## Background

Public rail and tram operators overhaul wheels, gearboxes and brake gear in their own workshops, where fitters still guide these parts on chain hoists. A joint tender asks for a floor-standing six-axis robot arm that lifts, turns and sets them down. The maker, a machine builder, plans 150 arms a year for this tender and for foundries with the same need.

## Goals

- Carry 500 kg, counted at the face of the tool flange, with a reach of 2.8 m from the upright turning axis to the wrist centre.
- Turn at 60°/s or more in the first three axes, 70°/s in the next two and 120°/s in the last.
- Serve stations that stand all round it, with no dead sector.
- Hold the full load at full reach for half an hour under servo control, while it is lined up with a machine.
- Keep the load up when power fails, and let staff free one axis at a time with the drives off.
- Sell for about €90,000 without its control cabinet.

## Constraints

- Existing grippers fit ISO 9409-1-200-12-M16.
- The workshop cranes lift 3.2 t, and must set the arm down in one piece.
- The base, with its sockets, stands on a foundation plate 1,000 mm square, drilled to suit and fixed with M24 anchors.
- The control cabinet stands apart and runs on 3 × 400 V.
- The air is at 5 to 40 °C and carries brake dust, and parts are washed nearby, so spray reaches the whole arm.
- The maker's lathes take work up to 300 mm across.
- Tooling must pay for itself within two years, which is 300 arms.

## Design

## What 500 kg at 2.8 m asks

The load weighs 4.9 kN. With the flange 270 mm beyond the wrist centre, it can stand 3.08 m from axis 1. With the arm's own weight, that tilts the base with about 35 kN·m (estimate).

The half-hour hold is the hardest demand. It must come from the motors' continuous torque, not their peak. The 3.2 t crane limit forbids buying that torque with mass.

## Where the forearm's weight should go

The lower arm is 1,300 mm long. The wrist centre lies 1,165 mm along the forearm line, which runs 300 mm above the elbow.

| Choice | Option | Result |
|---|---|---|
| Drive of axis 3 | Motor at the elbow | Axis 2 also carries the forearm's 10 kN·m: 18.8 + 10 − 11.5 = 17.3 kN·m, over its drive's 11 |
| | **Motor at the shoulder, with crank and tie rod** | The 10 kN·m goes to the crank and its motor, and axis 2 holds 7.4 at most |
| Help for axis 2 | None | 18.8 kN·m held, against 11 |
| | Counterweight | 11.5 kN·m at 0.8 m needs 1,470 kg: over 4 t in all |
| | Coil spring in a 202 mm bore | Ten turns of 30 mm wire give 160 N/mm, so 40 kN is gone after 250 of the 334 mm between level and upright; 25 mm wire is softer but reaches 1,150 MPa |
| | **Nitrogen cylinder** | 31 kN upright, 40 kN with the arm level, about 125 kg |

The linkage costs forearm travel: the controller keeps the forearm between 30° up and 120° down from level.

## The balancer

Gas at 39 bar acts on the ring between a 125 mm piston and a 50 mm rod: 3.9 MPa × 10,300 mm² = 40 kN. The lower pin stands 300 mm above axis 2 and the upper one on the elbow axis. With the arm level the lever is 0.29 m, which gives about 11.5 kN·m. The room round the piston's liner is the gas reservoir, so the force rises by less than a third over a slow stroke; a fast one reaches 45 bar.

## Torque, axis by axis

Gearing is taken at 80%. The 18.8 kN·m on axis 2 is 6.4 from the load (4.9 kN × 1.3 m) and an estimated 12.4 from the arm.

| Axis | Held, kN·m | Motor through its gears, kN·m | Reducer rating, kN·m |
|---|---|---|---|
| 1 | none; it only starts and stops | 48 N·m × 235: 9.0 | 7 |
| 2 | 7.4 | 48 N·m × 292: 11.2 | 11 |
| 3 | 8 | 48 N·m × 257: 9.9 | 9 |
| 4 | 1.3 from the load, plus the wrist | 19 N·m × 201: 3.1 | 3 |
| 5 | 1.3 from the load, plus the wrist | 19 N·m × 200: 3.0 | 3 |
| 6 | none with a centred load | 19 N·m × 126: 1.9 | 1.7 |

Two counterweights on the crank, about 265 kg at 0.79 m, take some 2 kN·m off motor 3. Without them it would hold about 10, over its reducer's 9.

Two motor types serve all six axes, which helps the price: 7.5 kW for axes 1 to 3 and 3 kW for the wrist. Reducers, motors, bearings and seals are bought. Reducer 1 has tapered rollers for 45 kN·m of tilt, against 35.

## Links that must stay stiff

The lower arm is a box 396 mm wide and about 300 deep, with 19 mm walls. Drive 2's peak of 27.5 kN·m stresses it by less than 20 MPa, so stiffness decides. That favours iron over aluminium, which is less than half as stiff.

Crank and elbow lever are both 460 mm long. At full reach the tie rod meets them at 25°, so it carries the forearm's 10 / 0.46 / sin 25° = 51 kN, and the drive's peak puts 22.5 / 0.46 / sin 25° = 116 kN on it. Its 80 × 48 mm section would buckle above 600 kN.

## A wrist that takes cables through its middle

Motors 1 and 4 stand beside their reducers and drive them through a pinion and a hollow gear. That leaves the middle free for the harness. Motor 5 lies across the root of the forearm's fork and drives its reducer through four spur gears. Mounted straight on the reducer, it would stick out 245 mm beyond the reducer. Motor 6 sits in the wrist body, in line with its reducer.

## Turning past a full circle

A fixed stop and a dog of the widths used here, 46 and 52 mm, would meet about 11° short of a half turn each way. So the dog pushes a slide, which moves 57 mm along a bridge on the base before its buffer meets the bridge's end. Axis 1 gets its full ±180°. The slide's nose bends in a run at full speed, and the slide is then replaced.

## Materials and processes at 150 a year

Sand patterns suit 300 arms. Welded links would need plates cut, bent, welded and annealed for every arm.

| Pieces | Material | Process and what it asks |
|---|---|---|
| Base, turret, lower arm, crank, tie rod, elbow housing, forearm, wrist body, motor adapters | Ductile iron | Sand-cast, milled; 1.5° draft on most walls, 3 mm stock |
| Crank stub, forearm shaft | Ductile iron | Cast hollow, turned |
| Covers of gearbox and fork | Aluminium A356 | Sand-cast, joint face milled |
| Counterweights | S235 | Flame-cut from 180 mm slab |
| Pivot pins, tool flange | 42CrMo4 | Turned; the pins' fits ground |
| Balancer barrel and liner | S355 | Honed tube, faced |
| Gears | 42CrMo4 | Hobbed, teeth hardened and ground; gear 4, at 336 mm, is too wide for the lathes and is flame-cut and milled |
| Stop bridge and slide | S355 | Milled |
| Hatches, cable tray, bracket | S235 | Laser-cut, bent where needed |

## Harness

Each motor has a power and a signal cable, from three sockets at the back of the base. They lie in a bow under reducer 1, so that axis 1 twists about a metre of them, and rise through an 88 mm bore. At the shoulder the wrist's cables roll onto a drum on the lower arm. Those of motors 5 and 6 pass axis 4 in a 50 mm bore and end at plugs under the fork's right cover, so either motor comes out with its own lead.

## Assembly and service

Base, reducer 1 and turret come first. Arm and crank are joined on the floor and hoisted between the turret's cheeks, and the shoulder reducers go in from outside. Counterweights, elbow, tie rod and the empty balancer follow. The balancer is charged to 30 bar with the arm upright. Forearm and wrist come last. With the arm slung, since their brakes leave with them, the shoulder motors unbolt from outside, and motor 6 comes out through a hatch.

## Check against the brief

| Target | Verdict |
|---|---|
| 500 kg, 2.8 m | Reach met: 2.81 m, with the forearm 11° short of straight. Load met on estimated weights: axis 3, the tightest, holds 8 of 9 kN·m |
| Speeds | Met by the gearing: 70, 70, 70, 80, 80 and 140°/s; motor 2 then runs at 3,410 of its 3,500 rpm. Not shown for lifting a full load: at 60°/s that asks motor 3 for 39 N·m at 2,570 rpm, or 10.5 kW, and motor 2 for 9.7 kW, against their rated 7.5, so their torque curve must be checked |
| All-round service | Met: ±180° |
| Half-hour hold | To be tested: by calculation axis 2 holds 7.4 of 11 kN·m and axis 3 holds 8 of 9, but the motors' heating at standstill isn't known; their maker must state the standstill torque at 40 °C |
| Load held without power | Met: brake 2 holds 72 N·m × 292 = 21 kN·m, more than the 18.8 with the balancer empty; the other brakes have more to spare |
| Freeing one axis | To be tested: an enable button and one button per axis release a brake from the cabinet's 24 V service supply, which needs a battery to work in a power cut; the load must be slung first |
| Tool flange | Met: 200 mm hole circle, twelve M16 threads, 12 mm pin and centring recess fit. The recess is 125 mm wide and 10 mm deep, and the flange 38 mm thick; at 28 mm the heads of the reducer's screws would stand 9 mm into the recess. Their pockets leave three arcs of its wall, each 27 mm long, which centre the gripper |
| 3.2 t | Met on an estimate of 2,850 kg; to be weighed |
| 1,000 mm plate, M24 | Met: feet 744 mm square, sockets 443 mm behind axis 1; sixteen anchors |
| Separate cabinet, 400 V | Met: three sockets link it to the arm, whose motors are all for 400 V |
| Dust, spray, 5 to 40 °C | To be tested; lip seals, O-rings and gaskets close the gear rooms, but a protection class must still be specified for motors, plugs and sockets |
| 300 mm lathes | Met: gear 1, the widest turned piece, is 276 mm |
| €90,000, tooling in 300 arms | Not costed; served by two motor types and sand patterns. Pieces and patterns must be priced before release |

Weak spots:

- Axis 3 has 1 kN·m to spare, so a full load's centre may lie only about 200 mm beyond the flange for a long hold.
- A gas leak shows only on the gauge and in motor 2's current, at which the controller must stop the arm.
- The counterweights pass the turret with an estimated 17 mm, and 5 mm with the crank's buffer squeezed; if casting tolerances use that up, the recess in the turret's back wall must be deepened.
- Motor adapters and gearbox cover may keep small shrinkage voids; the first castings must be cut open.

design.py (build123d, millimetres) builds the pieces and their assembly, and ends with product, the parts list, where each made piece names the folder of its shop programs. Its other words: bodies: what moves as one, the first standing still; joins: how the copies of a body hold; joints: a tree, each at 0 in the pose drawn; stops: copies that meet at the end of a range; loops: pins that close a linkage; couples: gears, screws, belts and cables; followers: pushed along until they touch; cables: drawn only; order: each copy with the way it comes from, and how far; show: about six seconds of the product at work; stands: false if it is held, hung or bolted down; mounted: what a wall, door or bench holds; pushed: stays until it is moved on; yearly: how many are made in a year; spec: the ratings, loads, sizes and flows of such a product; drives: what moves each axis; tools: tool points with their payload. Part 1 of 5:

FILE: design.py
"""Six-axis linkage robot for 500 kg with 2,813 mm of reach."""

import functools
import math
from typing import NamedTuple

from build123d import *


# ---- Axes and pose
SHOULDER_X, SHOULDER_Z = 320, 950
ARM_LENGTH, CRANK_LENGTH = 1300, 460
TUBE_Z, WRIST_X, FLANGE_X = 300, 1165, 270  # elbow to forearm line, along it to the wrist centre, on to the flange
LEAN, PITCH = -16, 20  # lower arm from upright, forearm above level
DRAFT, STOCK = 1.5, 3  # castings: degrees, and machining stock
EDGE_BREAK = 0.3  # on the cut edges that a hand meets; it isn't drawn

# ---- Screws: pitch, clearance hole, head diameter, counterbore, key (ISO 4762)
METRIC = {3: (0.5, 3.4, 5.5, 6.5, 2.5), 4: (0.7, 4.5, 7, 8, 3), 5: (0.8, 5.5, 8.5, 10, 4), 6: (1, 6.6, 10, 11, 5), 8: (1.25, 9, 13, 15, 6),
          10: (1.5, 11, 16, 18, 8), 12: (1.75, 13.5, 18, 20, 10), 14: (2, 15.5, 21, 24, 12), 16: (2, 17.5, 24, 26, 14), 20: (2.5, 22, 30, 33, 17)}
FIT, WIDE_FIT, PRESS, TIGHT = 0.04, 0.1, 0.02, 0.08  # off a pilot's diameter; off one over 100; on a bearing's journal; on a pressed shank
PORT, PORT_PITCH = 12, 1.5  # the thread of the grease plugs and of the balancer's fittings
DOWEL, DOWEL_PLAY, WIDE_DOWEL_PLAY = (8, 20), 0.2, 0.5  # clocks a flange that its pilot centres
# Every axis has two reamed holes for mastering: one pin passes both on axes 1 to 3, and a gauge with two pins drops into them on axes 4 to 6
ZERO_PIN, GAUGE_PITCH = 8, 48

# ---- Seals and circlips
RECESS = (5.4, 1.55)  # for a 2 mm O-ring round a pilot: on its diameter, and deep
SEAL_LEAD, SEAL_SLOPE = 5, 20  # the lead-in of a tube that a seal enters: length and degrees
RING_LEAD, RING_SLOPE, RING_STRETCH = 4, 30, 0.02  # that of a reducer's bore, whose mouth is 2.6 wider than the fitted O-ring; the ring's stretch in its groove
GASKET, SQUEEZED = 1, 0.8
CIRCLIPS = {"DIN 472 80": (80, 83.5, 2.5, 7), "DIN 472 52": (52, 55, 2, 4.7), "DIN 471 50": (50, 47, 2, 5.1)}  # seat, groove, thickness, breadth


def housing(bearing):
    """The bore, M7 or N7, that grips a bearing's outer ring."""
    return bearing[1] - (0.015 if bearing[1] < 60 else 0.03 if bearing[1] < 100 else 0.04)


def light_seat(bearing):
    """The bore, K7, of a ball bearing whose inner ring is tight: the outer ring finds its own place along it."""
    return bearing[1] - 0.01


def ring(diameter, count, first=0):
    return [(diameter / 2 * math.cos(a), diameter / 2 * math.sin(a)) for a in (math.radians(first + 360 * k / count) for k in range(count))]


def polar(radius, angle):
    return radius * math.cos(math.radians(angle)), radius * math.sin(math.radians(angle))


def grid(width, height):
    return [(a * width / 2, b * height / 2) for a, b in ((1, 1), (-1, 1), (-1, -1), (1, -1))]


def both_sides(points):
    return [*points, *((a, -b, *radius) for a, b, *radius in reversed(points) if b)]


def between(screws):
    """The place on a screw circle's first axis, midway between two screws."""
    return round(math.hypot(*screws[0]), 1), 0


class StopPin(NamedTuple):
    """Pressed through its wall from outside, up to its head; a polyurethane sleeve sits on its nose."""
    nose: float
    reach: float
    shank: float
    grip: float
    head: tuple  # diameter, height
    sleeve: float  # wall


class Motor(NamedTuple):
    square: float
    flange: float
    length: float
    cap: tuple  # encoder cap: diameter, length
    pilot: float
    circle: float
    screw: int
    shaft: tuple  # diameter, length
    key: tuple  # DIN 6885: width, top from the axis
    rotor: float
    centre: tuple  # the shaft's tapped centre hole, DIN 332: size, depth


MAIN_MOTOR = Motor(180, 20, 312, (112, 68), 114.3, 200, 12, (42, 79), (12, 24), 112, (16, 36))
WRIST_MOTOR = Motor(130, 14, 185, (86, 60), 110, 145, 8, (24, 55), (8, 15), 80, (8, 19))
KEY_PLAY = {8: 0.1, 12: 0.12}  # on a keyway's width: the sliding fit D10 of DIN 6885, as the motors go in blind
SHAFT_STEP = 6  # a motor shaft's shoulder, from the flange face
# An end screw and washer (diameter, thickness) draw pinions 1 and 5 against that shoulder, with 45 and 24 kN: friction there holds 155 and 50 N m,
# more than the motors' peaks, so the keys don't hammer. The shaft ends short of the washer
END_WASHERS, END_GAP = {1: (50, 10), 5: (32, 7)}, 1
MODULE, BACKLASH = 3, 0.1
TEETH = {"pinion 1": 26, "gear 1": 90, "pinion 4": 40, "gear 4": 110, "pinion 5": 30, "idler": 66, "gear 5": 62}
RATIO = {1: 68, 2: 292, 3: 257, 4: 73, 5: 97, 6: 126}  # of the reducers alone


def centres(a, b):
    return MODULE * (TEETH[a] + TEETH[b]) / 2


# ---- Base
BASE_R, BASE_TOP, FOOT_T = 348, 212, 35
FOOT_OUTLINE = both_sides([(250, 146), (380, 146), (512, 14)])  # along the diagonal
ANCHORS, FOOT_DOWEL, FOOT_EYE = both_sides([(386, 70), (404, 24)]), 482, (444, 42)
FOOT_ANGLES = (45, 135, 225, 315)
BOX_BACK, BOX_FRONT, BOX_WIDTH, BOX_TOP = -410, -288, 400, 230
PLATE_Z, PLATE_SIZE, PLATE_T, PLATE_OPENING = 115, (364, 196), 4, (308, 140, 14)  # connector plate
PLATE_SCREWS = [(a, b) for a in (-168, -56, 56, 168) for b in (-85, 85)]
# The turret's dog pushes a T-shaped slide along the bridge, so that axis 1 stops 1.5 degrees past a half turn each way. The slide is coated with PTFE and greased:
# its tongue would wedge at a friction of 0.43, and runs at 0.1. The buffers take a run at teaching speed, and the nose the drive's peak (58 kN, 260 MPa).
# In a run at full speed the nose bends over, at 120 to 170 kN, and takes up the 7 kJ; the slide is then replaced. The dog bears 290 kN and its gusset 450
STOP_X, STOP_Z, STOP_BRIDGE, BRIDGE_CORNER, STOP_SCREWS = -360, 222, (100, 330, 65), 30, both_sides([(32, 148.5), (-2, 148.5)])
SLIDE_X, SLIDE_BAR, SLIDE_TONGUE, SLIDE_NOSE = -21, (34, 134, 40), (24, 120, 12), (110, 46, 11)  # the nose: its tip, width and root radius
SLIDE_PLAY, SLIDE_TRAVEL, SLIDE_BUFFER, SLIDE_BUFFER_OUT = 0.5, 57, (25, 30), 8
DOG_X, DOG_WIDTH, DOG_Z, DOG_TOP = (244, 300), 52, STOP_Z + 6, 288
GUSSET_Z = STOP_Z + SLIDE_BAR[2] + 6
ZERO_1_Y, ZERO_1_Z = 270, GUSSET_Z + 24
ROOF_HOLES = both_sides([(-24, 180)])
MARK_SCREWS = [(-16, 0), (16, 0)]
BOX_WALL, BOX_CEILING, EARTH_SCREW = -308, 186, (57, 160)  # inside the cable box
TRAY_RECESS, TRAY_TAB_X, TRAY_SCREWS = (650, 12), -218, [polar(313, 60 * k) for k in range(-2, 3)]  # the harness's tray in the sole

# ---- Axis 1 and turret
RING_1 = ring(440, 20, 9)
CASE_1, CARRIER_1, CARRIER_1_TOP, SKIRT_Z = 404, 380, 270, 262  # reducer 1 inside its ring
CARRIER_1_SCREWS = [p for p in ring(348, 24, 7.5) if p[1] > -123]
MOTOR_1_Y, MOTOR_1_Z = -centres("pinion 1", "gear 1"), 393
GEAR_1_Z, GEAR_1_WIDTH, SUN_1_SCREWS = 288, 30, ring(136, 8, 22.5)
FLOOR_Z, DOME_Z, DECK_Z = 303, 345, 632
GUIDE_1, GUIDE_1_SCREWS, DOME_PORT, CASE_1_PORT = 100, grid(106, 62), (-70, 85), 126  # oil goes in at that angle on the ring and out at the dome
CHEEK_IN, CHEEK_OUT, CHEEK_R, RIM_R, SCOOP_Y = 255, 351, 244, 276, 290
TURRET_WALL = 22
# z, back, front, right, left, back corner, front corner
TURRET_ROWS = [(340, -251, 251, -251, 251, 248, 248), (375, -244, 300, -282, 260, 200, 232), (430, -205, 372, -294, 280, 90, 185),
               (510, -140, 446, -304, 304, 50, 115), (630, -122, 502, -334, 334, 40, 58), (780, -70, 548, -346, 346, 30, 30),
               (950, 40, 564, -348, 348, 22, 22), (1050, 96, 543, -348, 348, 22, 22)]
SCOOP = [(440, 790), (350, 630), (235, 505), (120, 465), (-260, 465), (-260, 990), (320, 990)]
# Under its window the back wall is set in, so that the counterweight stays free while the crank's buffer is squeezed: the recess's middle, slope, size and corners
RECESS_AT, RECESS_SLOPE, RECESS_SIZE, RECESS_CORNER = (-198, 0, 377), 49, (430, 200), 15
SCREW_ROOM = 380  # stays open over the carrier's screws
CHEEK_PORT, LIFTING_PAD, DECK_BLEND = (72, 712), (268, 523), 40
BALANCER_PIN_Z, LUG_Y, EYE_ROOM = 300, (-290, -234), 6  # the cheek's crown is milled that far under the rod's eye
MARK_SUNK = 4  # a zero mark that something passes lies in a milled seat
BRACKET_X, BRACKET_SCREWS = 120, both_sides([(110, 46), (150, 46)])  # the harness's bracket on the deck
SHOULDER_STOP, BUFFER_R, BUFFER_ANGLE = StopPin(50, 62, 56, 57, (66, 8), 10), 266, {-1: -170, 1: -108}  # 103 kN and 380 MPa at drive 2's peak
MARK_ANGLE, ZERO_2_R, ZERO_3 = 58, 266, (245, 195)  # the pin holes of axes 2 and 3: radius, and radius and angle

# ---- Shoulder drives, as distances from the middle plane
SEAT_2, CASE_2, FLANGE_2, BACK_2, CARRIER_2, HUB_Y, OUTPUT_Y = 322, 332, 396, 304, 280, 250, 242
RING_2, CARRIER_2_SCREWS = [p for k, p in enumerate(ring(360, 36)) if k % 9], ring(226, 18, 10)  # four groups of eight
ADAPTER_Y, ADAPTER_D, ADAPTER_T, ADAPTER_HIGH, ADAPTER_PORTS = 352, 416, 24, 88, both_sides([(0, 130)])
SHOULDER_DOWEL = (DOWEL[0], 55)  # through the reducer's flange into cheek and adapter
HUB_R = 200
# Reducer 2 has the diameters of the crank's, with discs, ring pins and crankshafts longer by half. It reaches that much further, into a well in the arm's hub
LONGER_2, HUB_WELL, HUB_PLATE = 40, 344, 46
WELL_Y, ARM_OUTPUT_Y = HUB_Y - LONGER_2, OUTPUT_Y - LONGER_2

# ---- Lower arm: z, back, front, right, left, back corner, front corner
ARM_ROWS = [(0, -203, 203, -198, 128, 24, 24), (100, -168, 222, -198, 128, 28, 32), (200, -92, 236, -198, 129, 34, 38),
            (300, -60, 248, -198, 152, 40, 40), (400, -44, 259, -198, 177, 42, 42), (600, -28, 275, -198, 198, 44, 44),
            (780, -26, 279, -198, 198, 44, 44), (950, -36, 263, -198, 198, 44, 44), (1100, -64, 234, -198, 198, 42, 44),
            (1220, -102, 203, -198, 198, 32, 44), (1300, -120, 177, -198, 198, 22, 44), (1355, -104, 153, -198, 198, 20, 44),
            (1395, -70, 118, -198, 198, 20, 40), (1414, -32, 78, -198, 198, 18, 30), (1421, 5, 40, -198, 198, 12, 12)]
ARM_WALL, LEG_Y, FORK_Y = 19, -45, 102
ARM_LUGS = ((-61, 1, -247), (126, -1, -228))  # they meet the right buffer 2 degrees past each end of axis 2: angle, side of the buttress, y
# The crank's web meets the lower damper and the tie rod's eye the upper one, 1 degree past each end of axis 3; their threads also take eye bolts
DAMPER, DAMPER_STUD, DAMPER_PLACES = (63, 40), (12, 20), (((-92, 88, 406), 217.5), ((-90, 0, 880), 180))
DAMPER_LUG_Y, DAMPER_BOSS, DAMPER_FLOOR = (50, 126), (44, 35, 68), 36  # the lower seat's flanks; the upper one's radii and height; both are cored out to this floor
BULKHEAD_T, BULKHEADS = 20, {212: ((156, 190, 60, (112, 20)), (-20, 55)), 940: ((170, 140, 55, (105, -90)), (105, 45))}  # z: window, and the harness's port
FOOT_NOTCH = [(250, 45), (150, 45), (100, 150, 40), (-230, 195), (-230, -230), (250, -230)]
FORK_NOTCH = [(250, 1182), (95, 1170, 30), (-8, 1024), (-8, 975), (-150, 975), (-150, 1450), (250, 1450)]
FORK_CORNER = 25  # where the ears rise from the notch
EAR_WINDOW = (70, 100, 30, (100, 1075))  # each ear is a closed box, whose core hangs by this window in its inner wall
CRANK_BEARING = (120, 180, 28)  # 6024
# The drum that keeps the harness off the crank's stub: diameter and wall; the rim of its flange and two cheeks; the flange; the room between the cheeks
DRUM_D, DRUM_WALL, DRUM_RIM, DRUM_FLANGE, DRUM_TRACK, DRUM_SCREWS = 150, 5, 222, 10, 52, ring(202, 4, 45)
HARNESS_Y = BULKHEADS[min(BULKHEADS)][1][1]  # the plane of the lower port
TRUNNION_D, TRUNNION_SEAT, TRUNNION_FLANGE, TRUNNION_SCREWS = 110, 186, 176, ring(146, 8, 22.5)
# The shim under each trunnion is picked in steps of 0.05 to centre the elbow and preload its bearings. For each trial two M10 screws jack the trunnion out;
# its journal slides in the cone, which stays behind its seal
SHIM, JACK_THREADS = 1, ring(146, 2)
ELBOW_BEARING, ELBOW_SEAL, ELBOW_SHOULDER = (90, 140, 32), (110, 140, 12), 50  # 32018
END_CAP, END_CAP_Y = (121, 125, 12), 37  # keeps the grease in behind each bearing

# ---- Crank, counterweight and tie rod
CRANK_IN, CRANK_WEB, TAIL_Y, EAR_IN, EAR_OUT, EAR_R = 135, 196, 27, 36, 75, 58
WEB_IN, NUT_WELL = 155, 58  # the inner face of the web that reaches across from the hub to the tie rod; the lock nut's well in its flank
STUB_FLANGE, STUB_PILOT, STUB_SCREWS = 180, 106, ring(156, 8, 22.5)
WEIGHT_OUTLINE = [(-968, 78, 14), (-926, -188, 24), (-816, -213, 30), (-640, -162, 24), (-602, 118, 20), (-790, 104, 200)]
WEIGHT_T, WEIGHT_SCREWS = 180, [(-690, -40), (-690, -115), (-880, 20), (-870, -130)]
WEIGHT_DOWEL, WEIGHT_DOWELS, WEIGHT_EYE = (20, 100), [(-790, 30), (-780, -115)], (-790, 104)  # each weight hangs on the dowels until the screws are in
ROD_EYE_R, ROD_EYE_Y, ROD_SECTION = 60, 32, (80, 48)
ROD_BEARING, ROD_ABUTMENT, ROD_SEAL = (50, 80, 20), 73, (60, 80, 7)  # 32010
PIN_SEAT, PIN_FLANGE, PIN_SCREWS = 66, 98, ring(79, 4, 45)

# ---- Balancer, measured down from its upper pin
# Nitrogen fills the liner under the piston and the room round the liner, 15.3 l with the arm upright. It is fitted empty and then charged to 30 bar:
# 31 kN upright, and 39 bar, 40 kN and 11.5 kN m with the arm level; 45 bar after a fast stroke. 1 l of oil stands 16 over the gland, and the piston carries
# its own grease between two seals, in a hard-chromed bore. A gauge shows the charge, and the controller stops the arm when motor 2's holding current tells of a leak
BALANCER_Y, BARREL_D, BARREL_BORE, LINER_D, LINER_BORE, PEAK_BAR = -325, 232, 202, 140, 125, 45
BARREL_TOP, BARREL_END, LID_T, BARREL_SCREWS = -90, -815, 20, ring(216, 24, 7.5)
LID_SEAT, TOP_T, LID_BOSS = 40, 58, 70  # where the spigots for barrel and liner end, from the outer faces
PISTON_Z, PISTON_T, PISTON_ROD, ROD_THREAD, ROD_RELIEF, ROD_FLATS = -224, 56, 50, (27, 2, 28), 5, 46  # the piston's underside; M27 x 2 of ISO 4395
ROD_GROUND, ROD_BUSH = PISTON_ROD - 0.08, (PISTON_ROD + 0.07, 60.06, 40)  # 49.96 with its chrome, in a bush that closes to 50.02 when it is pressed in
STROKE = (PISTON_Z + PISTON_T - BARREL_TOP + TOP_T, PISTON_Z - BARREL_END - LID_BOSS)  # the arm uses -15 to 370 of it, with its buffers squeezed flat
# place on the top, height
FITTINGS = {"Charging valve": (polar(86, 180), 24), "Pressure gauge": (polar(86, 135), 16), "Burst disc": (polar(86, 105), 12), "Breather": ((0, 48), 10)}
GAS_POCKETS, GAS_POCKET = ring(132, 3, 90), (36, 12)  # in the lid, under the liner's end: diameter, and depth below its seat
EYE_BEARING, EYE_R, EYE_NECK, EYE_T, HEAD_T = (50, 80, 40), 54, 88, 60, 70  # SL04 5010, which also holds the balancer sideways
HEAD_OUTLINE = [(-72, BARREL_TOP), (72, BARREL_TOP), (62, 42, 40), (28, 94, 24), (-28, 94, 24), (-62, 42, 40)]
HEAD_SCREWS, EYE_EDGE = grid(76, 32), 12

# ---- Elbow housing, from the elbow axis
TUBE_R, TUBE_FRONT, TONGUE_Y = 138, 238, 95
GEARBOX_R, LOBE_R, LOBE_Y, GEARBOX_BACK, GEARBOX_COVER_T, MOTOR_4_X = 200, 114, -centres("pinion 4", "gear 4"), -362, 24, -172
TONGUE = [(188, 230), (118, -30, 90), (40, -100, 90), (-60, -92, 90), (-105, -EAR_R, 40), (-CRANK_LENGTH - EAR_R, -EAR_R, 56),
          (-CRANK_LENGTH - EAR_R, EAR_R, 56), (-352, 66, 40), (-320, 230)]
SEAT_4, CASE_4, FLANGE_4, CARRIER_4, SHAFT_BACK = -272, 280, 340, 232, -205
RING_4, CARRIER_4_SCREWS, SUN_4_SCREWS = ring(312, 12, 15), ring(130, 12, 15), ring(85, 8, 22.5)
GEAR_4_X, GEAR_4_WIDTH, GUIDE_4, GUIDE_4_SCREWS = -328, 20, 60, grid(40, 70)
PINION_BEARING, PINION_BEARING_X, PINION_BOSS = (50, 80, 16), -300, -324  # 6010
TUBE_BEARING, TUBE_SEAL = (160, 240, 38), (200, 240, 15)  # 6032
GEARBOX_PLUGS, GEARBOX_DOWELS, ZERO_4_X = both_sides([(-110, -110)]), both_sides([(0, 186)]), 226
GEARBOX_LAND = 14  # from the cover's edge to its screws
GEARBOX_FLANK = polar((GEARBOX_R + LOBE_R) / 2 - GEARBOX_LAND, math.degrees(math.acos((GEARBOX_R - LOBE_R) / LOBE_Y)))  # the screw in the middle of a straight flank
GEARBOX_SCREWS = both_sides([*(polar(GEARBOX_R - GEARBOX_LAND, 36 * k) for k in range(4)), (LOBE_Y / 2 + GEARBOX_FLANK[0], GEARBOX_FLANK[1]), (LOBE_Y - 66, 78), (LOBE_Y - 102, 0)])

# ---- Forearm, from the wrist centre: x, right, left, bottom, top, right corner, left corner
ROOT_X = TUBE_FRONT + 20 - WRIST_X
FOREARM_ROWS = [(ROOT_X - STOCK, -119, 119, -119, 119, 116, 116), (-860, -113, 113, -113, 113, 110, 110), (-790, -106, 106, -106, 106, 103, 103),
                (-725, -107, 109, -107, 107, 104, 104), (-690, -122, 130, -124, 124, 118, 118), (-650, -146, 162, -142, 142, 132, 122),
                (-590, -172, 198, -143, 143, 118, 76), (-520, -180, 211, -140, 140, 92, 36), (-400, -181, 212, -140, 140, 70, 26),
                (-330, -181, 212, -140, 140, 66, 26)]
FOREARM_WALL, ROOT_PILOT, ROOT_T, ROOT_SCREWS = 16, 120, 28, ring(150, 12, 15)
RIGHT_ARM, LEFT_ARM = (-188, -145), (140, 222)
RIGHT_NOSE, RIGHT_R, LEFT_NOSE, LEFT_R = (-485, 112), 166, (-534, 146), 178
SLOT_X = -452
HATCH_X, HATCH_D, HATCH_RIM, HATCH_T, HATCH_SCREWS = SLOT_X + 5, 178, 224, 5, ring(202, 8, 22.5)  # a milled pad round the way to motor 5
COVER_T, RIGHT_TRAY, LEFT_TRAY = 17, -164, 170
RIGHT_COVER_SCREWS = both_sides([(-574, 0), (-490, 88), (-345, 104), (-200, 120), (-56, 136), (78, 119), (142, 0)])
LEFT_COVER_SCREWS = both_sides([(-663, 0), (-595, 114), (-450, 135), (-300, 144), (-150, 153), (0, 162), (140, 82)])
COVER_PLUGS, COVER_BOSS = [(-167, -82), (-167, 82)], (30, 20)  # each plug's boss runs on so far, at this angle toward the middle, to a small hole
IDLER_X = (-centres("gear 5", "idler"), -centres("gear 5", "idler") - centres("idler", "idler"))
MOTOR_5_X = IDLER_X[1] - centres("idler", "pinion 5")
MOTOR_PLATE, MOTOR_PLATE_SCREWS = (230, 192, 15, 16), ring(211, 6, 30)  # outside, pilot, and their thicknesses
GEAR_5_Y, GEAR_5_WIDTH, IDLER_BEARING = 204, 20, (25, 52, 20.6)  # 3205
CASE_5, FLANGE_5, CARRIER_5, OUTPUT_5 = 250, 295, 206, 99
RING_5, CARRIER_5_SCREWS, SUN_5_SCREWS = ring(273, 16, 360 / 32), ring(160, 12, 15), ring(50, 6, 0)
TRAY_PORT, COUPLING_AT, COUPLING_SIZE, COUPLING_SCREWS = (76, 104, 36, (-510, 0)), {5: (-380, 0), 6: (-300, 40)}, (70, 30, 24), both_sides([(0, 21)])
ZERO_5_Y, ZERO_6_X, WRIST_MARK_Z = 108, 198, 16  # the pin holes in the wrist body
WRIST_STOP_PIN, WRIST_BUFFER_X = StopPin(32, 20, 36, 31, (44, 5), 8), -148  # the wrist's nose meets it 5 degrees past each end
SUPPORT_BEARING, SUPPORT_D, SUPPORT_SCREWS = (100, 150, 24), 116, ring(142, 6, 30)  # 6020

# ---- Wrist body and tool flange, from the wrist centre
WRIST_R, WRIST_Y, WRIST_BACK, NOSE_R, SEAT_6, MOTOR_6_X = 160, (-140, 135), -146, 148, 188, 108
CASE_6, FLANGE_6, CARRIER_6, OUTPUT_6, FLOOR_6, WRIST_PORT = 200, 238, 168, 236, 130, (121, 156.4)
RING_6 = ring(219, 16, 360 / 32)
WRIST_HATCH, WRIST_LID, WRIST_HATCH_SCREWS = (136, 204, 12), (180, 240, 22), [*grid(162, 160), *grid(68, 222), *ring(162, 2)]
TOOL_D, TOOL_HOLES, TOOL_DOWEL, TOOL_RECESS = 250, ring(200, 12, 15), (0, 100), (125, 10)  # rim, hole circle, pin and recess (H7) of ISO 9409-1-200-12-M16
CARRIER_6_DOWEL = polar(60, 30)
KIDNEYS, KIDNEY_R, KIDNEY_WIDTH, KIDNEY_SWEEP, KIDNEY_DEPTH = (90, 210, 330), 56, 42, 56, TOOL_RECESS[1] + 11  # the screws' heads lie under the recess
TOOL_SCREWS = [polar(r, a + b) for a in KIDNEYS for r, turns in ((66, (-32, -16, 0, 16, 32)), (45, (-14, 14))) for b in turns]

# ---- Split cable frames, which grip each cable in a grommet: length, width and screws
FRAME_T, FRAMES = 17.5, {"Trunk frame": (124, 92, grid(108, 56)), "Arm frame": (98, 58, grid(83, 32)), "Tube frame": (92, 56, [(-40, 0), (40, 0)])}

WAYS = {"+X": ((1, 0, 0), (0, 1, 0)), "-X": ((-1, 0, 0), (0, 1, 0)), "+Y": ((0, 1, 0), (1, 0, 0)), "-Y": ((0, -1, 0), (1, 0, 0)),
        "+Z": ((0, 0, 1), (1, 0, 0)), "-Z": ((0, 0, -1), (1, 0, 0))}


# ---- Ways of drawing
def facing(way, x=0, y=0, z=0):
    """The plane through x, y, z that looks that way."""
    return Plane((x, y, z), x_dir=WAYS[way][1], z_dir=WAYS[way][0])


def across(side, y, x=0, z=0):
    """The plane at y that looks to the left (side 1) or to the right (side -1)."""
    return facing("+Y" if side > 0 else "-Y", x, y, z)


def on_ray(radius, angle, y):
    """The plane at y that looks to the right, at that place about a shoulder axis; its second axis points at that axis."""
    (x, z), (a, b) = polar(radius, angle), polar(1, angle + 90)
    return Plane((x, y, z), x_dir=(a, 0, b), z_dir=(0, -1, 0))


def outline(corners):
    """A closed wire through corners (a, b), rounded where they are (a, b, radius)."""
    points, runs = [Vector(*c[:2]) for c in corners], []
    for k, (p, c) in enumerate(zip(points, corners)):
        if len(c) < 3:
            runs.append((p, None, p))
            continue
        back, on = (points[k - 1] - p).normalized(), (points[(k + 1) % len(points)] - p).normalized()
        half = math.radians(back.get_angle(on)) / 2
        leg = c[2] / math.tan(half)
        runs.append((p + back * leg, p + (back + on).normalized() * (c[2] / math.sin(half) - c[2]), p + on * leg))
    edges = []
    for run, following in zip(runs, runs[1:] + runs[:1]):
        edges += [Edge.make_three_point_arc(*run)] if run[1] else []
        edges.append(Edge.make_line(run[2], following[0]))
    return Wire(edges)


def hull(a0, r0, a1, r1):
    """The wire round two circles on the first axis, a0 < a1."""
    turn = math.degrees(math.acos((r0 - r1) / (a1 - a0)))
    p, q = Vector(a0, 0) + Vector(*polar(r0, turn)), Vector(a1, 0) + Vector(*polar(r1, turn))
    low_p, low_q = Vector(p.X, -p.Y), Vector(q.X, -q.Y)
    return Wire([Edge.make_three_point_arc(p, (a0 - r0, 0), low_p), Edge.make_line(low_p, low_q),
                 Edge.make_three_point_arc(low_q, (a1 + r1, 0), q), Edge.make_line(q, p)])


def oblong(width, height, radius, at=(0, 0)):
    return outline([(at[0] + a, at[1] + b, radius) for a, b in grid(width, height)])


def disc(diameter, at=(0, 0)):
    return Wire.make_circle(diameter / 2, Plane(at))


def prism(wire, plane, length, taper=0, edge=0):
    """The wire drawn on the plane and extruded, with draft, and with its far edge rounded."""
    with BuildPart() as part:
        extrude(Face(plane * wire), amount=abs(length), dir=plane.z_dir * math.copysign(1, length), taper=taper)
        if edge:
            fillet(part.faces().sort_by(Axis(plane.origin, plane.z_dir))[-1 if length > 0 else 0].edges(), edge)
    return part.solid()


def slab(wire, y0, y1, taper=0, edge=0):
    """A side view (x, z) extruded from y0 to y1."""
    return prism(wire, facing("-Y", y=y0), y0 - y1, taper, edge)


def block(x0, x1, y0, y1, z0, z1):
    return Solid.make_box(abs(x1 - x0), abs(y1 - y0), abs(z1 - z0), Plane((min(x0, x1), min(y0, y1), min(z0, z1))))


def peg(plane, diameter, length):
    return Solid.make_cylinder(diameter / 2, abs(length), plane.offset(min(length, 0)))


def spun(corners, plane=Plane.XY):
    """A half section (radius, height) revolved about the plane's normal."""
    return plane * Solid.revolve(Face(Plane.XZ * outline(corners)), 360, Axis.Z)


def section(s, a0, a1, b0, b1, r0, r1, lean):
    """A rounded box at s, from a0 to a1 and from b0 to b1, whose sides lean in from the parting at b = 0."""
    room = (a1 - a0 - 2 * lean * max(b1, -b0) - 1) / (r0 + r1)
    r0, r1 = (min(r * min(room, 1), b1 - 1, -b0 - 1) for r in (r0, r1))
    corners = [(a1, 0), (a1 - lean * b1, b1, r1), (a0 + lean * b1, b1, r0), (a0, 0), (a0 - lean * b0, b0, r0), (a1 + lean * b0, b0, r1)]
    return Plane.XY.offset(s) * outline(corners)


def even(rows, count):
    """Rows at even steps, on curves that pass through the given ones and never overshoot them."""
    steps = [math.hypot(b[0] - a[0], max(abs(v - u) for u, v in zip(a[1:5], b[1:5]))) for a, b in zip(rows, rows[1:])]
    rates = [[(v - u) / h for u, v in zip(a, b)] for a, b, h in zip(rows, rows[1:], steps)]
    slopes = [rates[0], *([2 * p * q / (p + q) if p * q > 0 else 0 for p, q in zip(a, b)] for a, b in zip(rates, rates[1:])), rates[-1]]
    out = []
    for i in range(count):
        s, k = i * sum(steps) / (count - 1), 0
        while k < len(steps) - 1 and s > steps[k]:
            s, k = s - steps[k], k + 1
        t, h = s / steps[k], steps[k]
        out.append([(1 + 2 * t) * (1 - t) ** 2 * a + t * (1 - t) ** 2 * h * p + t * t * (3 - 2 * t) * b + t * t * (t - 1) * h * q
                    for a, b, p, q in zip(rows[k], rows[k + 1], slopes[k], slopes[k + 1])])
    return out


def barrel(row, centre, radius, angles):
    """Rows like this one that follow a circle about centre (s, a), at angles from its widest place."""
    return [(centre[0] + s, centre[1] - a, centre[1] + a, *row[3:]) for a, s in (polar(radius, angle) for angle in angles)]


def body(rows, plane=Plane.XY, wall=0, count=30):
    """A drafted casting lofted along the plane's normal, or with wall the room inside it."""
    if wall:
        inner = []
        for k, (s, a0, a1, b0, b1, r0, r1) in enumerate(rows):
            before, after = rows[max(k - 1, 0)], rows[min(k + 1, len(rows) - 1)]
            step = [wall * math.hypot(1, (after[i] - before[i]) / (after[0] - before[0])) for i in range(1, 5)]
            inner.append((s, a0 + step[0], a1 - step[1], b0 + step[2], b1 - step[3], max(r0 - wall, 8), max(r1 - wall, 8)))
        rows = [r for r in inner if r[2] - r[1] > 3 * wall]
    rows, wires = even(rows, count), []
    for k, row in enumerate(rows):
        before, after = rows[max(k - 1, 0)], rows[min(k + 1, count - 1)]
        steep = math.hypot(1, max(abs(after[i] - before[i]) for i in (1, 2)) / (after[0] - before[0]))
        wires.append(plane * section(*row, math.tan(math.radians(DRAFT)) * min(steep, 2)))
    return Solid.make_loft(wires)


# ---- Machined features. Each lies on a plane that looks out of the metal; the programs are written from the same records.
class Flat(NamedTuple):
    """A face milled down to the plane, inside an outline."""
    name: str
    at: Plane
    edge: Wire
    over: float = STOCK
    hole: float = 0  # a cored hole in its middle

    def solids(self):
        return [prism(self.edge, self.at, self.over + 2)]


class Seat(NamedTuple):
    """A bore with a lead-in at the angle of slope, opened out from a smaller one; back: cut from behind with a side cutter."""
    name: str
    at: Plane
    d: float
    depth: float
    rough: float = 0
    lead: float = 1
    over: float = 0
    back: bool = False
    slope: float = 45

    def solids(self):
        r, top, flare = self.d / 2, self.over + 1, self.lead * math.tan(math.radians(self.slope))
        mouth = [(r, -self.lead), (r + flare, 0), (r + flare, top)] if self.lead else [(r, top)]
        return [spun([(0, top), (0, -self.depth), (r, -self.depth), *mouth], self.at)]


class Holes(NamedTuple):
    """Drilled holes; tapped (at the thread's major diameter) to the depth of thread, reamed, or with a counterbore (diameter, depth)."""
    name: str
    at: Plane
    points: list
    d: float
    depth: float
    thread: float = 0
    sink: tuple = ()
    ream: bool = False
    over: float = 0
    fine: float = 0

    @property
    def pitch(self):
        return self.fine or METRIC[self.d][0]

    @property
    def drill(self):
        return round(self.d - self.pitch, 2) if self.thread else round(self.d - 0.3, 1) if self.ream else self.d

    def solids(self):
        r, core, top = self.d / 2, self.drill / 2, self.over + 1
        full = self.thread or self.depth - 0.5 * self.ream
        wall = [(core, -self.depth), (core, -full), (r, -full)] if core < r else [(r, -self.depth)]
        mouth = [(r, -self.sink[1]), (self.sink[0] / 2, -self.sink[1]), (self.sink[0] / 2, top)] if self.sink else [(r, top)]
        hole = spun([(0, top), (0, -self.depth - 0.6 * core), *wall, *mouth])
        return [self.at.location * Pos(p) * hole for p in self.points]


class Groove(NamedTuple):
    """A groove in a bore or round a shaft, from the plane outward."""
    name: str
    at: Plane
    sizes: tuple  # diameter of the seat, of the groove, and its width

    def solids(self):
        seat, floor, width = self.sizes
        return [spun([(d / 2, z) for d, z in ((floor, 0), (floor, width), (2 * seat - floor, width), (2 * seat - floor, 0))], self.at)]


def clip_groove(at, clip):
    seat, floor, thick, _ = CIRCLIPS[clip]
    return Groove("circlip groove", at, (seat, floor, thick + 0.15))


def sealed(name, at, d, depth, rough=0):
    """A pilot bore with the recess of an O-ring at its mouth."""
    return [Seat("O-ring recess", at, d + RECESS[0], RECESS[1], rough, 0), Seat(name, at.offset(-RECESS[1]), d, depth - RECESS[1], rough, 0.3)]


def ring_bore(name, at, d, depth):
    """A cored bore that an O-ring is pushed into."""
    return Seat(name, at, d, depth, d - 2 * STOCK, RING_LEAD, slope=RING_SLOPE)


def tapped(name, at, points, size, thread, over=0):
    return Holes(name, at, points, size, thread + 2 * METRIC[size][0], thread, over=over)


def clear(name, at, points, size, depth, sunk=None, over=0):
    return Holes(name, at, points, METRIC[size][1], depth + 1, sink=() if sunk is None else (METRIC[size][3], sunk), over=over)


def ports(name, at, points, depth, thread, over=0):
    return Holes(name, at, points, PORT, depth, thread, over=over, fine=PORT_PITCH)


def dowel_seat(at, *points):
    return Holes("dowel seat", at, list(points), DOWEL[0], 12, ream=True)


def dowel_hole(at, point, depth=12, play=DOWEL_PLAY):
    return Holes("dowel hole", at, [point], DOWEL[0] + play, depth)


def zero_hole(at, depth, point=(0, 0)):
    return Holes("mastering hole", at, [point], ZERO_PIN, depth, ream=True, over=2)


def machine(features):
    """Takes the features out of the part being built."""
    holes = [solid for feature in features if isinstance(feature, Holes) for solid in feature.solids()]
    for solids in [*(feature.solids() for feature in features if not isinstance(feature, Holes)), holes]:
        if solids:
            add(solids, mode=Mode.SUBTRACT)


class Turned(NamedTuple):
    """A round piece from start along z: (diameter, up to) steps outside and inside, with chamfered edges; flared: a tube that seals enter at both ends."""
    start: float
    outside: list
    inside: list = []
    edge: float = 1
    flared: bool = False

    def line(self, steps, way):
        points, z = [], self.start
        for k, (d, end) in enumerate(steps):
            for near, at, first in ((k - 1, z, True), (k + 1, end, False)):
                drop = (d - steps[near][0]) / 2 * way if 0 <= near < len(steps) else self.edge
                c = (drop if drop < 1.5 * self.edge else self.edge) if drop > 0 and d else 0
                corner = [(d / 2 - way * c, at), (d / 2, at + (c if first else -c))] if c else [(d / 2, at)]
                points += corner if first else corner[::-1]
            z = end
        return [p for k, p in enumerate(points) if not k or math.dist(p, points[k - 1]) > 1e-6]

    def outer(self):
        return self.line(self.outside, 1)

    def inner(self):
        if self.flared:
            (d, end), flare = self.inside[0], SEAL_LEAD * math.tan(math.radians(SEAL_SLOPE))
            return [(d / 2 + flare, self.start), (d / 2, self.start + SEAL_LEAD), (d / 2, end - SEAL_LEAD), (d / 2 + flare, end)]
        return self.line(self.inside or [(0, self.outside[-1][1])], -1)


def turn(shape):
    """Revolves a round piece's half section in the part being built."""
    with BuildSketch(Plane.XZ) as half:
        Polygon(*shape.outer(), *shape.inner()[::-1], align=None)
    revolve(half.sketch, Axis.Z)


# ---- Castings: each has a skin with its machining stock, the room that its cores leave, and its machined features
@functools.cache
def base_skin():
    with BuildPart() as skin:
        add(spun([(0, -STOCK), (BASE_R, -STOCK), (BASE_R - 4, 126, 40), (246, BASE_TOP - 6), (244, BASE_TOP + STOCK), (0, BASE_TOP + STOCK)]))
        add(prism(oblong(BOX_FRONT - BOX_BACK + 7.6, BOX_WIDTH + 6, 18, ((BOX_FRONT + BOX_BACK) / 2 - 2, 0)), Plane.XY.offset(-STOCK), BOX_TOP + 2 * STOCK, 1))
        with BuildPart(mode=Mode.PRIVATE) as foot:
            add(prism(outline([(a, b, 10) for a, b in FOOT_OUTLINE]), Plane.XY.offset(-STOCK), 125, DRAFT))
            add(slab(outline([(335, 124), (540, 35), (540, 140), (335, 140)]), -160, 160), mode=Mode.SUBTRACT)
        pocket = prism(oblong(262, 226, 15, (448, 0)), Plane.XY.offset(240), FOOT_T - 240, DRAFT)
        with PolarLocations(0, 4, FOOT_ANGLES[0]):
            add(foot.part)
            add(pocket, mode=Mode.SUBTRACT)
        add(prism(oblong(160, 156, 22, (338, 0)), Plane.XY.offset(220), 62 - 220, 2 * DRAFT, 12), mode=Mode.SUBTRACT)
        add(spun([(0, 170), (19, 170), (16, STOP_Z), (0, STOP_Z)], facing("+Z", 0, ZERO_1_Y)))
    return skin.solid()


@functools.cache
def base_room():
    with BuildPart() as room:
        add(spun([(0, -20), (300, -20), (297, 112, 30), (240, 163, 12), (CASE_1 / 2 - STOCK, 163), (CASE_1 / 2 - STOCK, 235), (0, 235)]))
        add(prism(outline(both_sides([(BOX_WALL, 116, 14), (-364, 172, 14), (-388, 172, 12)])), Plane.XY.offset(-20), BOX_CEILING + 20, edge=10))
        add(prism(oblong(110, 228, 12, (-290, 0)), Plane.XY.offset(-20), 128))
        add(prism(oblong(*PLATE_OPENING), facing("+X", BOX_BACK - 25, 0, PLATE_Z), 60))
        add(prism(oblong(120, 200, 30, (296, 0)), Plane.XY.offset(38), 200), mode=Mode.SUBTRACT)
    return room.solid()


def base_cuts():
    top, back, roof = facing("+Z", z=BASE_TOP), facing("-X", BOX_BACK, 0, PLATE_Z), facing("+Z", STOP_X, 0, BOX_TOP)
    feet = [[Vector(p).rotate(Axis.Z, a) for a in FOOT_ANGLES for p in points] for points in (ANCHORS, [(FOOT_DOWEL, 0)])]
    eyes = [Vector(FOOT_EYE[0], FOOT_EYE[1] * (-1) ** k).rotate(Axis.Z, a) for k, a in enumerate(FOOT_ANGLES)]
    anchors, dowels, eyes = ([(p.X, p.Y) for p in points] for points in (*feet, eyes))
    slot = facing("+Z", STOP_X, 0, STOP_Z)
    return [Flat("sole", facing("-Z"), oblong(920, 860, 41)), Seat("tray recess", facing("-Z"), *TRAY_RECESS, 596, 0), tapped("tray screws", facing("-Z", z=TRAY_RECESS[1]), TRAY_SCREWS, 6, 14),
            Flat("reducer face", top, disc(500), hole=CASE_1 - 2 * STOCK), ring_bore("reducer bore", top, CASE_1, 50),
            Flat("stop face", roof, oblong(200, 440, 41, (-10, 0))), Flat("plate face", back, oblong(500, 330, 41), 2 * STOCK + 1),
            Holes("anchor holes for M24", facing("+Z", z=FOOT_T), anchors, 25, FOOT_T + 1, sink=(44, 1.5)),
            Holes("dowel holes", facing("+Z", z=FOOT_T), dowels, 16, FOOT_T + 3, ream=True),
            tapped("reducer screws", top, RING_1, 16, 34), tapped("plate screws", back, PLATE_SCREWS, 6, 13),
            Flat("bridge slot", slot, oblong(176, STOP_BRIDGE[1] + WIDE_FIT, 11), BOX_TOP - STOP_Z), tapped("stop screws", slot, STOP_SCREWS, 16, 25),
            tapped("eye bolt threads", facing("+Z", z=FOOT_T), eyes, 20, FOOT_T + 5), tapped("dress holes", roof, ROOF_HOLES, 12, 18),
            dowel_seat(top, between(RING_1)), zero_hole(facing("+Z", 0, ZERO_1_Y, STOP_Z), 16),
            tapped("earth screw", facing("-X", BOX_WALL, *EARTH_SCREW), [(0, 0)], 6, 12)]


def make_base():
    with BuildPart() as base:
        add(base_skin())
        add(base_room(), mode=Mode.SUBTRACT)
        machine(base_cuts())
    return base.part


TURRET_MARK_R, ARM_MARK_R = 290, 322
TURRET_MARK = Plane(Pos(SHOULDER_X, 0, SHOULDER_Z) * on_ray(TURRET_MARK_R, MARK_ANGLE, LUG_Y[0] + MARK_SUNK).location)
PAD_WIDTH = 64
PAD_FLANK = Plane(TURRET_MARK.from_local_coords((-PAD_WIDTH / 2, 0, -18)), x_dir=TURRET_MARK.y_dir, z_dir=-TURRET_MARK.x_dir)


def turret_rows():
    return TURRET_ROWS + barrel(TURRET_ROWS[-1], (SHOULDER_Z, SHOULDER_X), CHEEK_R, (38, 52, 65, 76, 85))


def cheek(side, y):
    return across(side, side * y, SHOULDER_X, SHOULDER_Z)


def balancer_lug(inset=0, foot=190):
    half = 105 - inset - (foot - 190) * 60 / 168
    corners = [(-half, foot), (half, foot), (45 - inset, 358 - inset, 52 - inset), (inset - 45, 358 - inset, 52 - inset)]
    return Pos(SHOULDER_X, SHOULDER_Z) * outline(corners)


def on_cheek(side, y, radius, angle):
    x, z = polar(radius, angle)
    return across(side, side * y, SHOULDER_X + x, SHOULDER_Z + z)


def pin_seat(side):
    """Where a stop pin's head bears."""
    return on_cheek(side, CHEEK_IN + SHOULDER_STOP.grip, BUFFER_R, BUFFER_ANGLE[side])


def pin_cuts(at, pin):
    return [Seat("stop pin's spot face", at.offset(STOCK), pin.head[0] + 4, STOCK, lead=0), Seat("stop pin bore", at, pin.shank, pin.grip + 1)]


@functools.cache
def turret_skin():
    with BuildPart() as skin:
        add(body(turret_rows(), count=24))
        add(spun([(0, SKIRT_Z - STOCK), (238, SKIRT_Z - STOCK), (238, 312), (254, 326, 6), (254, 346, 6), (236, 366), (0, 366)]))
        add(spun([(0, CHEEK_IN - 5), (RIM_R, CHEEK_IN - 5), (RIM_R - 3, CHEEK_OUT - 5, 20), (0, CHEEK_OUT - 5)], cheek(1, 0)))
        for side in (-1, 1):
            add(slab(outline([(a, b, 60) for a, b in SCOOP]), side * (SCOOP_Y + 62), side * SCOOP_Y, 28), mode=Mode.SUBTRACT)
            add(spun([(0, SCOOP_Y - 10), (226, SCOOP_Y - 10), (212, CHEEK_OUT + STOCK), (0, CHEEK_OUT + STOCK)], cheek(side, 0)))
            add(spun([(0, 0), (44, 0), (26, 52, 6), (0, 52)], across(side, side * 260, *LIFTING_PAD)))
            add(spun([(0, -SHOULDER_STOP.grip - 2), (52, -SHOULDER_STOP.grip - 2), (43, STOCK, 3), (0, STOCK)], pin_seat(side)))
        add(spun([(0, 0), (64, 0), (40, 78, 16), (0, 78)], facing("-Y", -122, -228, 462)))
        add(slab(balancer_lug(), LUG_Y[1] + STOCK, LUG_Y[0] - STOCK, DRAFT))
        for side, angle, y0, y1, high in ((-1, MARK_ANGLE, -250, LUG_Y[0], TURRET_MARK_R + 14), (1, 76, 280, 338, 296)):  # pads on the rims
            pad = Rot(0, 0, angle) * oblong(80, PAD_WIDTH, 6, (high - 40, 0))
            add(slab(Pos(SHOULDER_X, SHOULDER_Z) * pad, y0, y1, DRAFT))
        gusset = prism(outline(both_sides([(180, 135), (DOG_X[1], DOG_WIDTH / 2)])), Plane.XY.offset(GUSSET_Z), 50)
        add(gusset & slab(outline([(170, GUSSET_Z), (DOG_X[1], GUSSET_Z), (DOG_X[1], DOG_TOP), (DOG_X[0], 311), (170, 311)]), -140, 140))
        add(block(*DOG_X, -DOG_WIDTH / 2, DOG_WIDTH / 2, DOG_Z, GUSSET_Z))
        add(slab(oblong(44, 24, 4, (0, ZERO_1_Z - 12)), 225, ZERO_1_Y + 16, DRAFT))
    return skin.solid()

@functools.cache
def turret_room():
    boss = {-1: [(194, CHEEK_IN - 2), (194, 296), (236, 296), (236, 380)], 1: [(212, CHEEK_IN - 2), (212, 380)]}
    with BuildPart() as room:
        add(body(turret_rows(), wall=TURRET_WALL, count=20))
        add(spun([(0, FLOOR_Z + 2), (212, FLOOR_Z + 2, 10), (212, 372), (0, 372)]))
        add(peg(cheek(1, CHEEK_IN - 10), 2 * RIM_R - 40, 76))
        for side in (-1, 1):
            add(slab(outline([(a + 24, b + (14 if b > SHOULDER_Z else -TURRET_WALL), 60) for a, b in SCOOP]), side * (SCOOP_Y - TURRET_WALL), side * 380), mode=Mode.SUBTRACT)
            add(spun([(0, CHEEK_IN - 2), *boss[side], (0, 380)], cheek(side, 0)), mode=Mode.SUBTRACT)
        for side, radius, angle, half in (*((side, BUFFER_R, angle, 46) for side, angle in BUFFER_ANGLE.items()), (1, *ZERO_3, 16)):  # bosses round the pins
            add(slab(Pos(SHOULDER_X, SHOULDER_Z) * Rot(0, 0, angle) * hull(150, half, radius, half), side * (CHEEK_IN - 2), side * 380), mode=Mode.SUBTRACT)
        ribs = [Rot(0, 0, a) * oblong(150, 14, 2, (275, 0)) for a in (-60, -20, 0, 20, 40, 60, 80, 100, 120, 140, 160, 180)]
        add([slab(Pos(SHOULDER_X, SHOULDER_Z) * rib, CHEEK_IN - 2, 340) for rib in ribs], mode=Mode.SUBTRACT)
        add(block(204, 600, -400, 400, DECK_Z - TURRET_WALL, DECK_Z + 4), mode=Mode.SUBTRACT)
        gap = outline([(-190, 600), (178, 600), (208, DECK_Z, 10), (500, DECK_Z, DECK_BLEND), (500, 570), (610, 570), (610, 1330), (-190, 1330)])
        add(slab(gap, -CHEEK_IN, CHEEK_IN) - slab(balancer_lug(1.5, CHEEK_R - 18), -300, LUG_Y[1] + STOCK + 1))
        recess, (wide, long) = Plane(RECESS_AT, x_dir=(0, 1, 0), z_dir=Vector(0, 0, 1).rotate(Axis.Y, -RECESS_SLOPE)), RECESS_SIZE
        add(prism(oblong(wide + 2 * TURRET_WALL, long, 20), recess.offset(RECESS_CORNER), -RECESS_CORNER - TURRET_WALL) - peg(Plane.XY, SCREW_ROOM, DECK_Z), mode=Mode.SUBTRACT)
        add(prism(oblong(wide, long, 20), recess.offset(45), -45, edge=RECESS_CORNER))
        add(prism(oblong(wide, 240, 40), facing("+X", -270, 0, 530), 190))
        add(prism(outline([(-118, 92, 40), (-90, -92, 40), (90, -92, 40), (118, 92, 40)]), Plane((388, 0, 452), x_dir=(0, 1, 0), z_dir=(1, 0, -1)).offset(-60), 100))
        add(prism(oblong(188, 188, 24, (0, MOTOR_1_Y)), Plane.XY.offset(MOTOR_1_Z - 4), 440))
        add(spun([(0, 280), (158, 280), (158, DOME_Z - 5), (150, DOME_Z + STOCK), (0, DOME_Z + STOCK)]), mode=Mode.SUBTRACT)
        add(prism(oblong(184, 184, 12, (0, MOTOR_1_Y - 10)), Plane.XY.offset(280), MOTOR_1_Z - 284), mode=Mode.SUBTRACT)
        add(prism(oblong(180, 158, 26, (0, MOTOR_1_Y)), Plane.XY.offset(DOME_Z - 10), MOTOR_1_Z + STOCK - DOME_Z + 10), mode=Mode.SUBTRACT)
        add(spun([(0, 240), (CARRIER_1 / 2 - STOCK, 240), (CARRIER_1 / 2 - STOCK, CARRIER_1_TOP - STOCK), (143, CARRIER_1_TOP - STOCK),
                  (143, 322), (140, 325), (GUIDE_1 / 2 - STOCK, 325), (GUIDE_1 / 2 - STOCK, 380), (0, 380)]))
        add(peg(facing("+Z", 0, MOTOR_1_Y, GEAR_1_Z - 5), MAIN_MOTOR.pilot - 2 * STOCK, MOTOR_1_Z - GEAR_1_Z + 15))
        for side in (-1, 1):
            add(spun([(0, CHEEK_IN - 5), (CASE_2 / 2 - STOCK, CHEEK_IN - 5), (CASE_2 / 2 - STOCK, SEAT_2 + STOCK), (FLANGE_2 / 2 - 2, SEAT_2 + STOCK),
                      (FLANGE_2 / 2 - 2, CHEEK_OUT + 15), (0, CHEEK_OUT + 15)], cheek(side, 0)))
            add(slab(oblong(44, 76, 21, CHEEK_PORT), side * 240, side * (SCOOP_Y + 12)))
    return room.solid()


def turret_cuts():
    under, motor, dome = facing("-Z", z=SKIRT_Z), facing("+Z", 0, MOTOR_1_Y, MOTOR_1_Z), facing("+Z", z=DOME_Z)
    pin, crown = across(-1, LUG_Y[0], SHOULDER_X, SHOULDER_Z + BALANCER_PIN_Z), EYE_R + EYE_ROOM
    cuts = [Flat("skirt", under, disc(484), hole=CARRIER_1 - 2 * STOCK), Seat("carrier seat", under, CARRIER_1, CARRIER_1_TOP - SKIRT_Z, 286),
            Flat("motor 1 face", motor, oblong(186, 160, 32), hole=MAIN_MOTOR.pilot - 2 * STOCK), *sealed("motor 1 pilot", motor, MAIN_MOTOR.pilot, 10, MAIN_MOTOR.pilot - 2 * STOCK),
            Flat("guide tube face", dome, disc(146), hole=GUIDE_1 - 2 * STOCK), *sealed("guide tube bore", dome, GUIDE_1, 21, GUIDE_1 - 2 * STOCK),
            ports("grease port", dome.offset(STOCK), [DOME_PORT], 30, 27), dowel_seat(facing("-Z", z=CARRIER_1_TOP), between(CARRIER_1_SCREWS)),
            Holes("carrier screws", facing("+Z", z=FLOOR_Z + 2), CARRIER_1_SCREWS, 17.5, 37, sink=(28, 2)),
            tapped("motor 1 screws", motor, ring(MAIN_MOTOR.circle, 4, 45), 12, 18), tapped("guide tube screws", dome, GUIDE_1_SCREWS, 6, 12),
            Flat("balancer pin face", pin, oblong(200, 140, 11, (0, 70 - crown))), Flat("crown", pin, oblong(130, 24, 11, (0, 12 - crown)), CHEEK_OUT + LUG_Y[0]),
            Seat("balancer pin bore", pin, EYE_BEARING[0], LUG_Y[1] - LUG_Y[0] + STOCK + 1), Flat("zero mark's seat", TURRET_MARK, oblong(90, 64, 11, (0, 4)), MARK_SUNK),
            tapped("bracket screws", facing("+Z", BRACKET_X, HARNESS_Y, DECK_Z), BRACKET_SCREWS, 6, 14)]
    for side in (-1, 1):
        cuts += [Flat("cheek face", cheek(side, CHEEK_OUT), disc(440), hole=FLANGE_2 - 4), Seat("flange recess", cheek(side, CHEEK_OUT), FLANGE_2 + 2, CHEEK_OUT - SEAT_2, CASE_2 - 2 * STOCK),
                 ring_bore("reducer bore", cheek(side, SEAT_2), CASE_2, SEAT_2 - CHEEK_IN + 1), tapped("reducer screws", cheek(side, SEAT_2), RING_2, 12, 30),
                 Holes("long dowel seat", cheek(side, SEAT_2), [between(RING_2)], DOWEL[0], 14, ream=True), *pin_cuts(pin_seat(side), SHOULDER_STOP),
                 tapped("lifting pad", across(side, side * 312, *LIFTING_PAD), [(-11, -6 * side), (13, 7 * side)], 10, 16)]
    cuts += [tapped("zero mark screws", TURRET_MARK, MARK_SCREWS, 5, 10), zero_hole(facing("+Z", 0, ZERO_1_Y, ZERO_1_Z), 27),
             zero_hole(TURRET_MARK, 39, (0, TURRET_MARK_R - ZERO_2_R)), zero_hole(on_cheek(1, SCOOP_Y, *ZERO_3), SCOOP_Y - CHEEK_IN + 3),
             tapped("dress holes", across(-1, -SCOOP_Y), [(30, 575), (58, 546), (90, 536)], 10, 13, over=12), tapped("dress holes", PAD_FLANK, [(0, 0), (26, 0)], 6, 7)]
    return cuts


def make_turret():
    with BuildPart() as turret:
        add(turret_skin())
        add(turret_room(), mode=Mode.SUBTRACT)
        machine(turret_cuts())
    return turret.part


@functools.cache
def adapter_skin():
    with BuildPart() as skin:
        add(spun([(0, -STOCK), (ADAPTER_D / 2, -STOCK), (ADAPTER_D / 2 - 1, ADAPTER_T + 2), (167, ADAPTER_T + 2), (164, 70, 12), (0, 70)]))
        add(prism(oblong(200, 200, 18), Plane.XY.offset(60), ADAPTER_HIGH + STOCK - 60, 3))
    return skin.solid()


@functools.cache
def adapter_room():
    bore = MAIN_MOTOR.pilot / 2 - STOCK
    return spun([(0, -20), (BACK_2 / 2 - STOCK, -20), (BACK_2 / 2 - STOCK, 53, 4), (bore, 53), (bore, ADAPTER_HIGH + 20), (0, ADAPTER_HIGH + 20)])


def adapter_cuts():
    under, top, flange = facing("-Z"), facing("+Z", z=ADAPTER_HIGH), facing("+Z", z=ADAPTER_T + 2)
    return [Flat("joint face", under, disc(430), hole=BACK_2 - 2 * STOCK), ring_bore("reducer pilot", under, BACK_2, 51),
            Flat("motor face", top, disc(290), hole=MAIN_MOTOR.pilot - 2 * STOCK), *sealed("motor pilot", top, MAIN_MOTOR.pilot, 36, MAIN_MOTOR.pilot - 2 * STOCK),
            clear("reducer screws", flange, RING_2, 12, ADAPTER_T + 2, 2), tapped("motor screws", top, ring(MAIN_MOTOR.circle, 4, 45), 12, 18),
            ports("grease ports", facing("+Z", z=70), ADAPTER_PORTS, 25, 21), dowel_hole(under, between(RING_2), 15)]


def make_motor_adapter():
    with BuildPart() as adapter:
        add(adapter_skin())
        add(adapter_room(), mode=Mode.SUBTRACT)
        machine(adapter_cuts())
    return adapter.part


ARM_MARK = on_ray(ARM_MARK_R, MARK_ANGLE, -220)
DAMPER_SEATS = [Plane(at, x_dir=(0, 1, 0), z_dir=Vector(1, 0, 0).rotate(Axis.Y, -angle)) for at, angle in DAMPER_PLACES]
ARM_FRAMES = [Plane((*port, z + BULKHEAD_T * (way > 0)), x_dir=(0, 1, 0), z_dir=(0, 0, way)) for (z, (_, port)), way in zip(BULKHEADS.items(), (-1, 1))]


def stop_lug(angle, side):
    """Its flank that strikes is parallel to the ray at that angle; the other, on that side, is a buttress."""
    return Rot(0, 0, angle) * outline([(170, -22 * side), (292, -22 * side, 6), (292, 14 * side, 8), (170, 80 * side)][::side])


def arm_rows():
    return barrel(ARM_ROWS[0], (0, 0), ARM_ROWS[0][2], (-84, -72, -56, -38, -19)) + ARM_ROWS
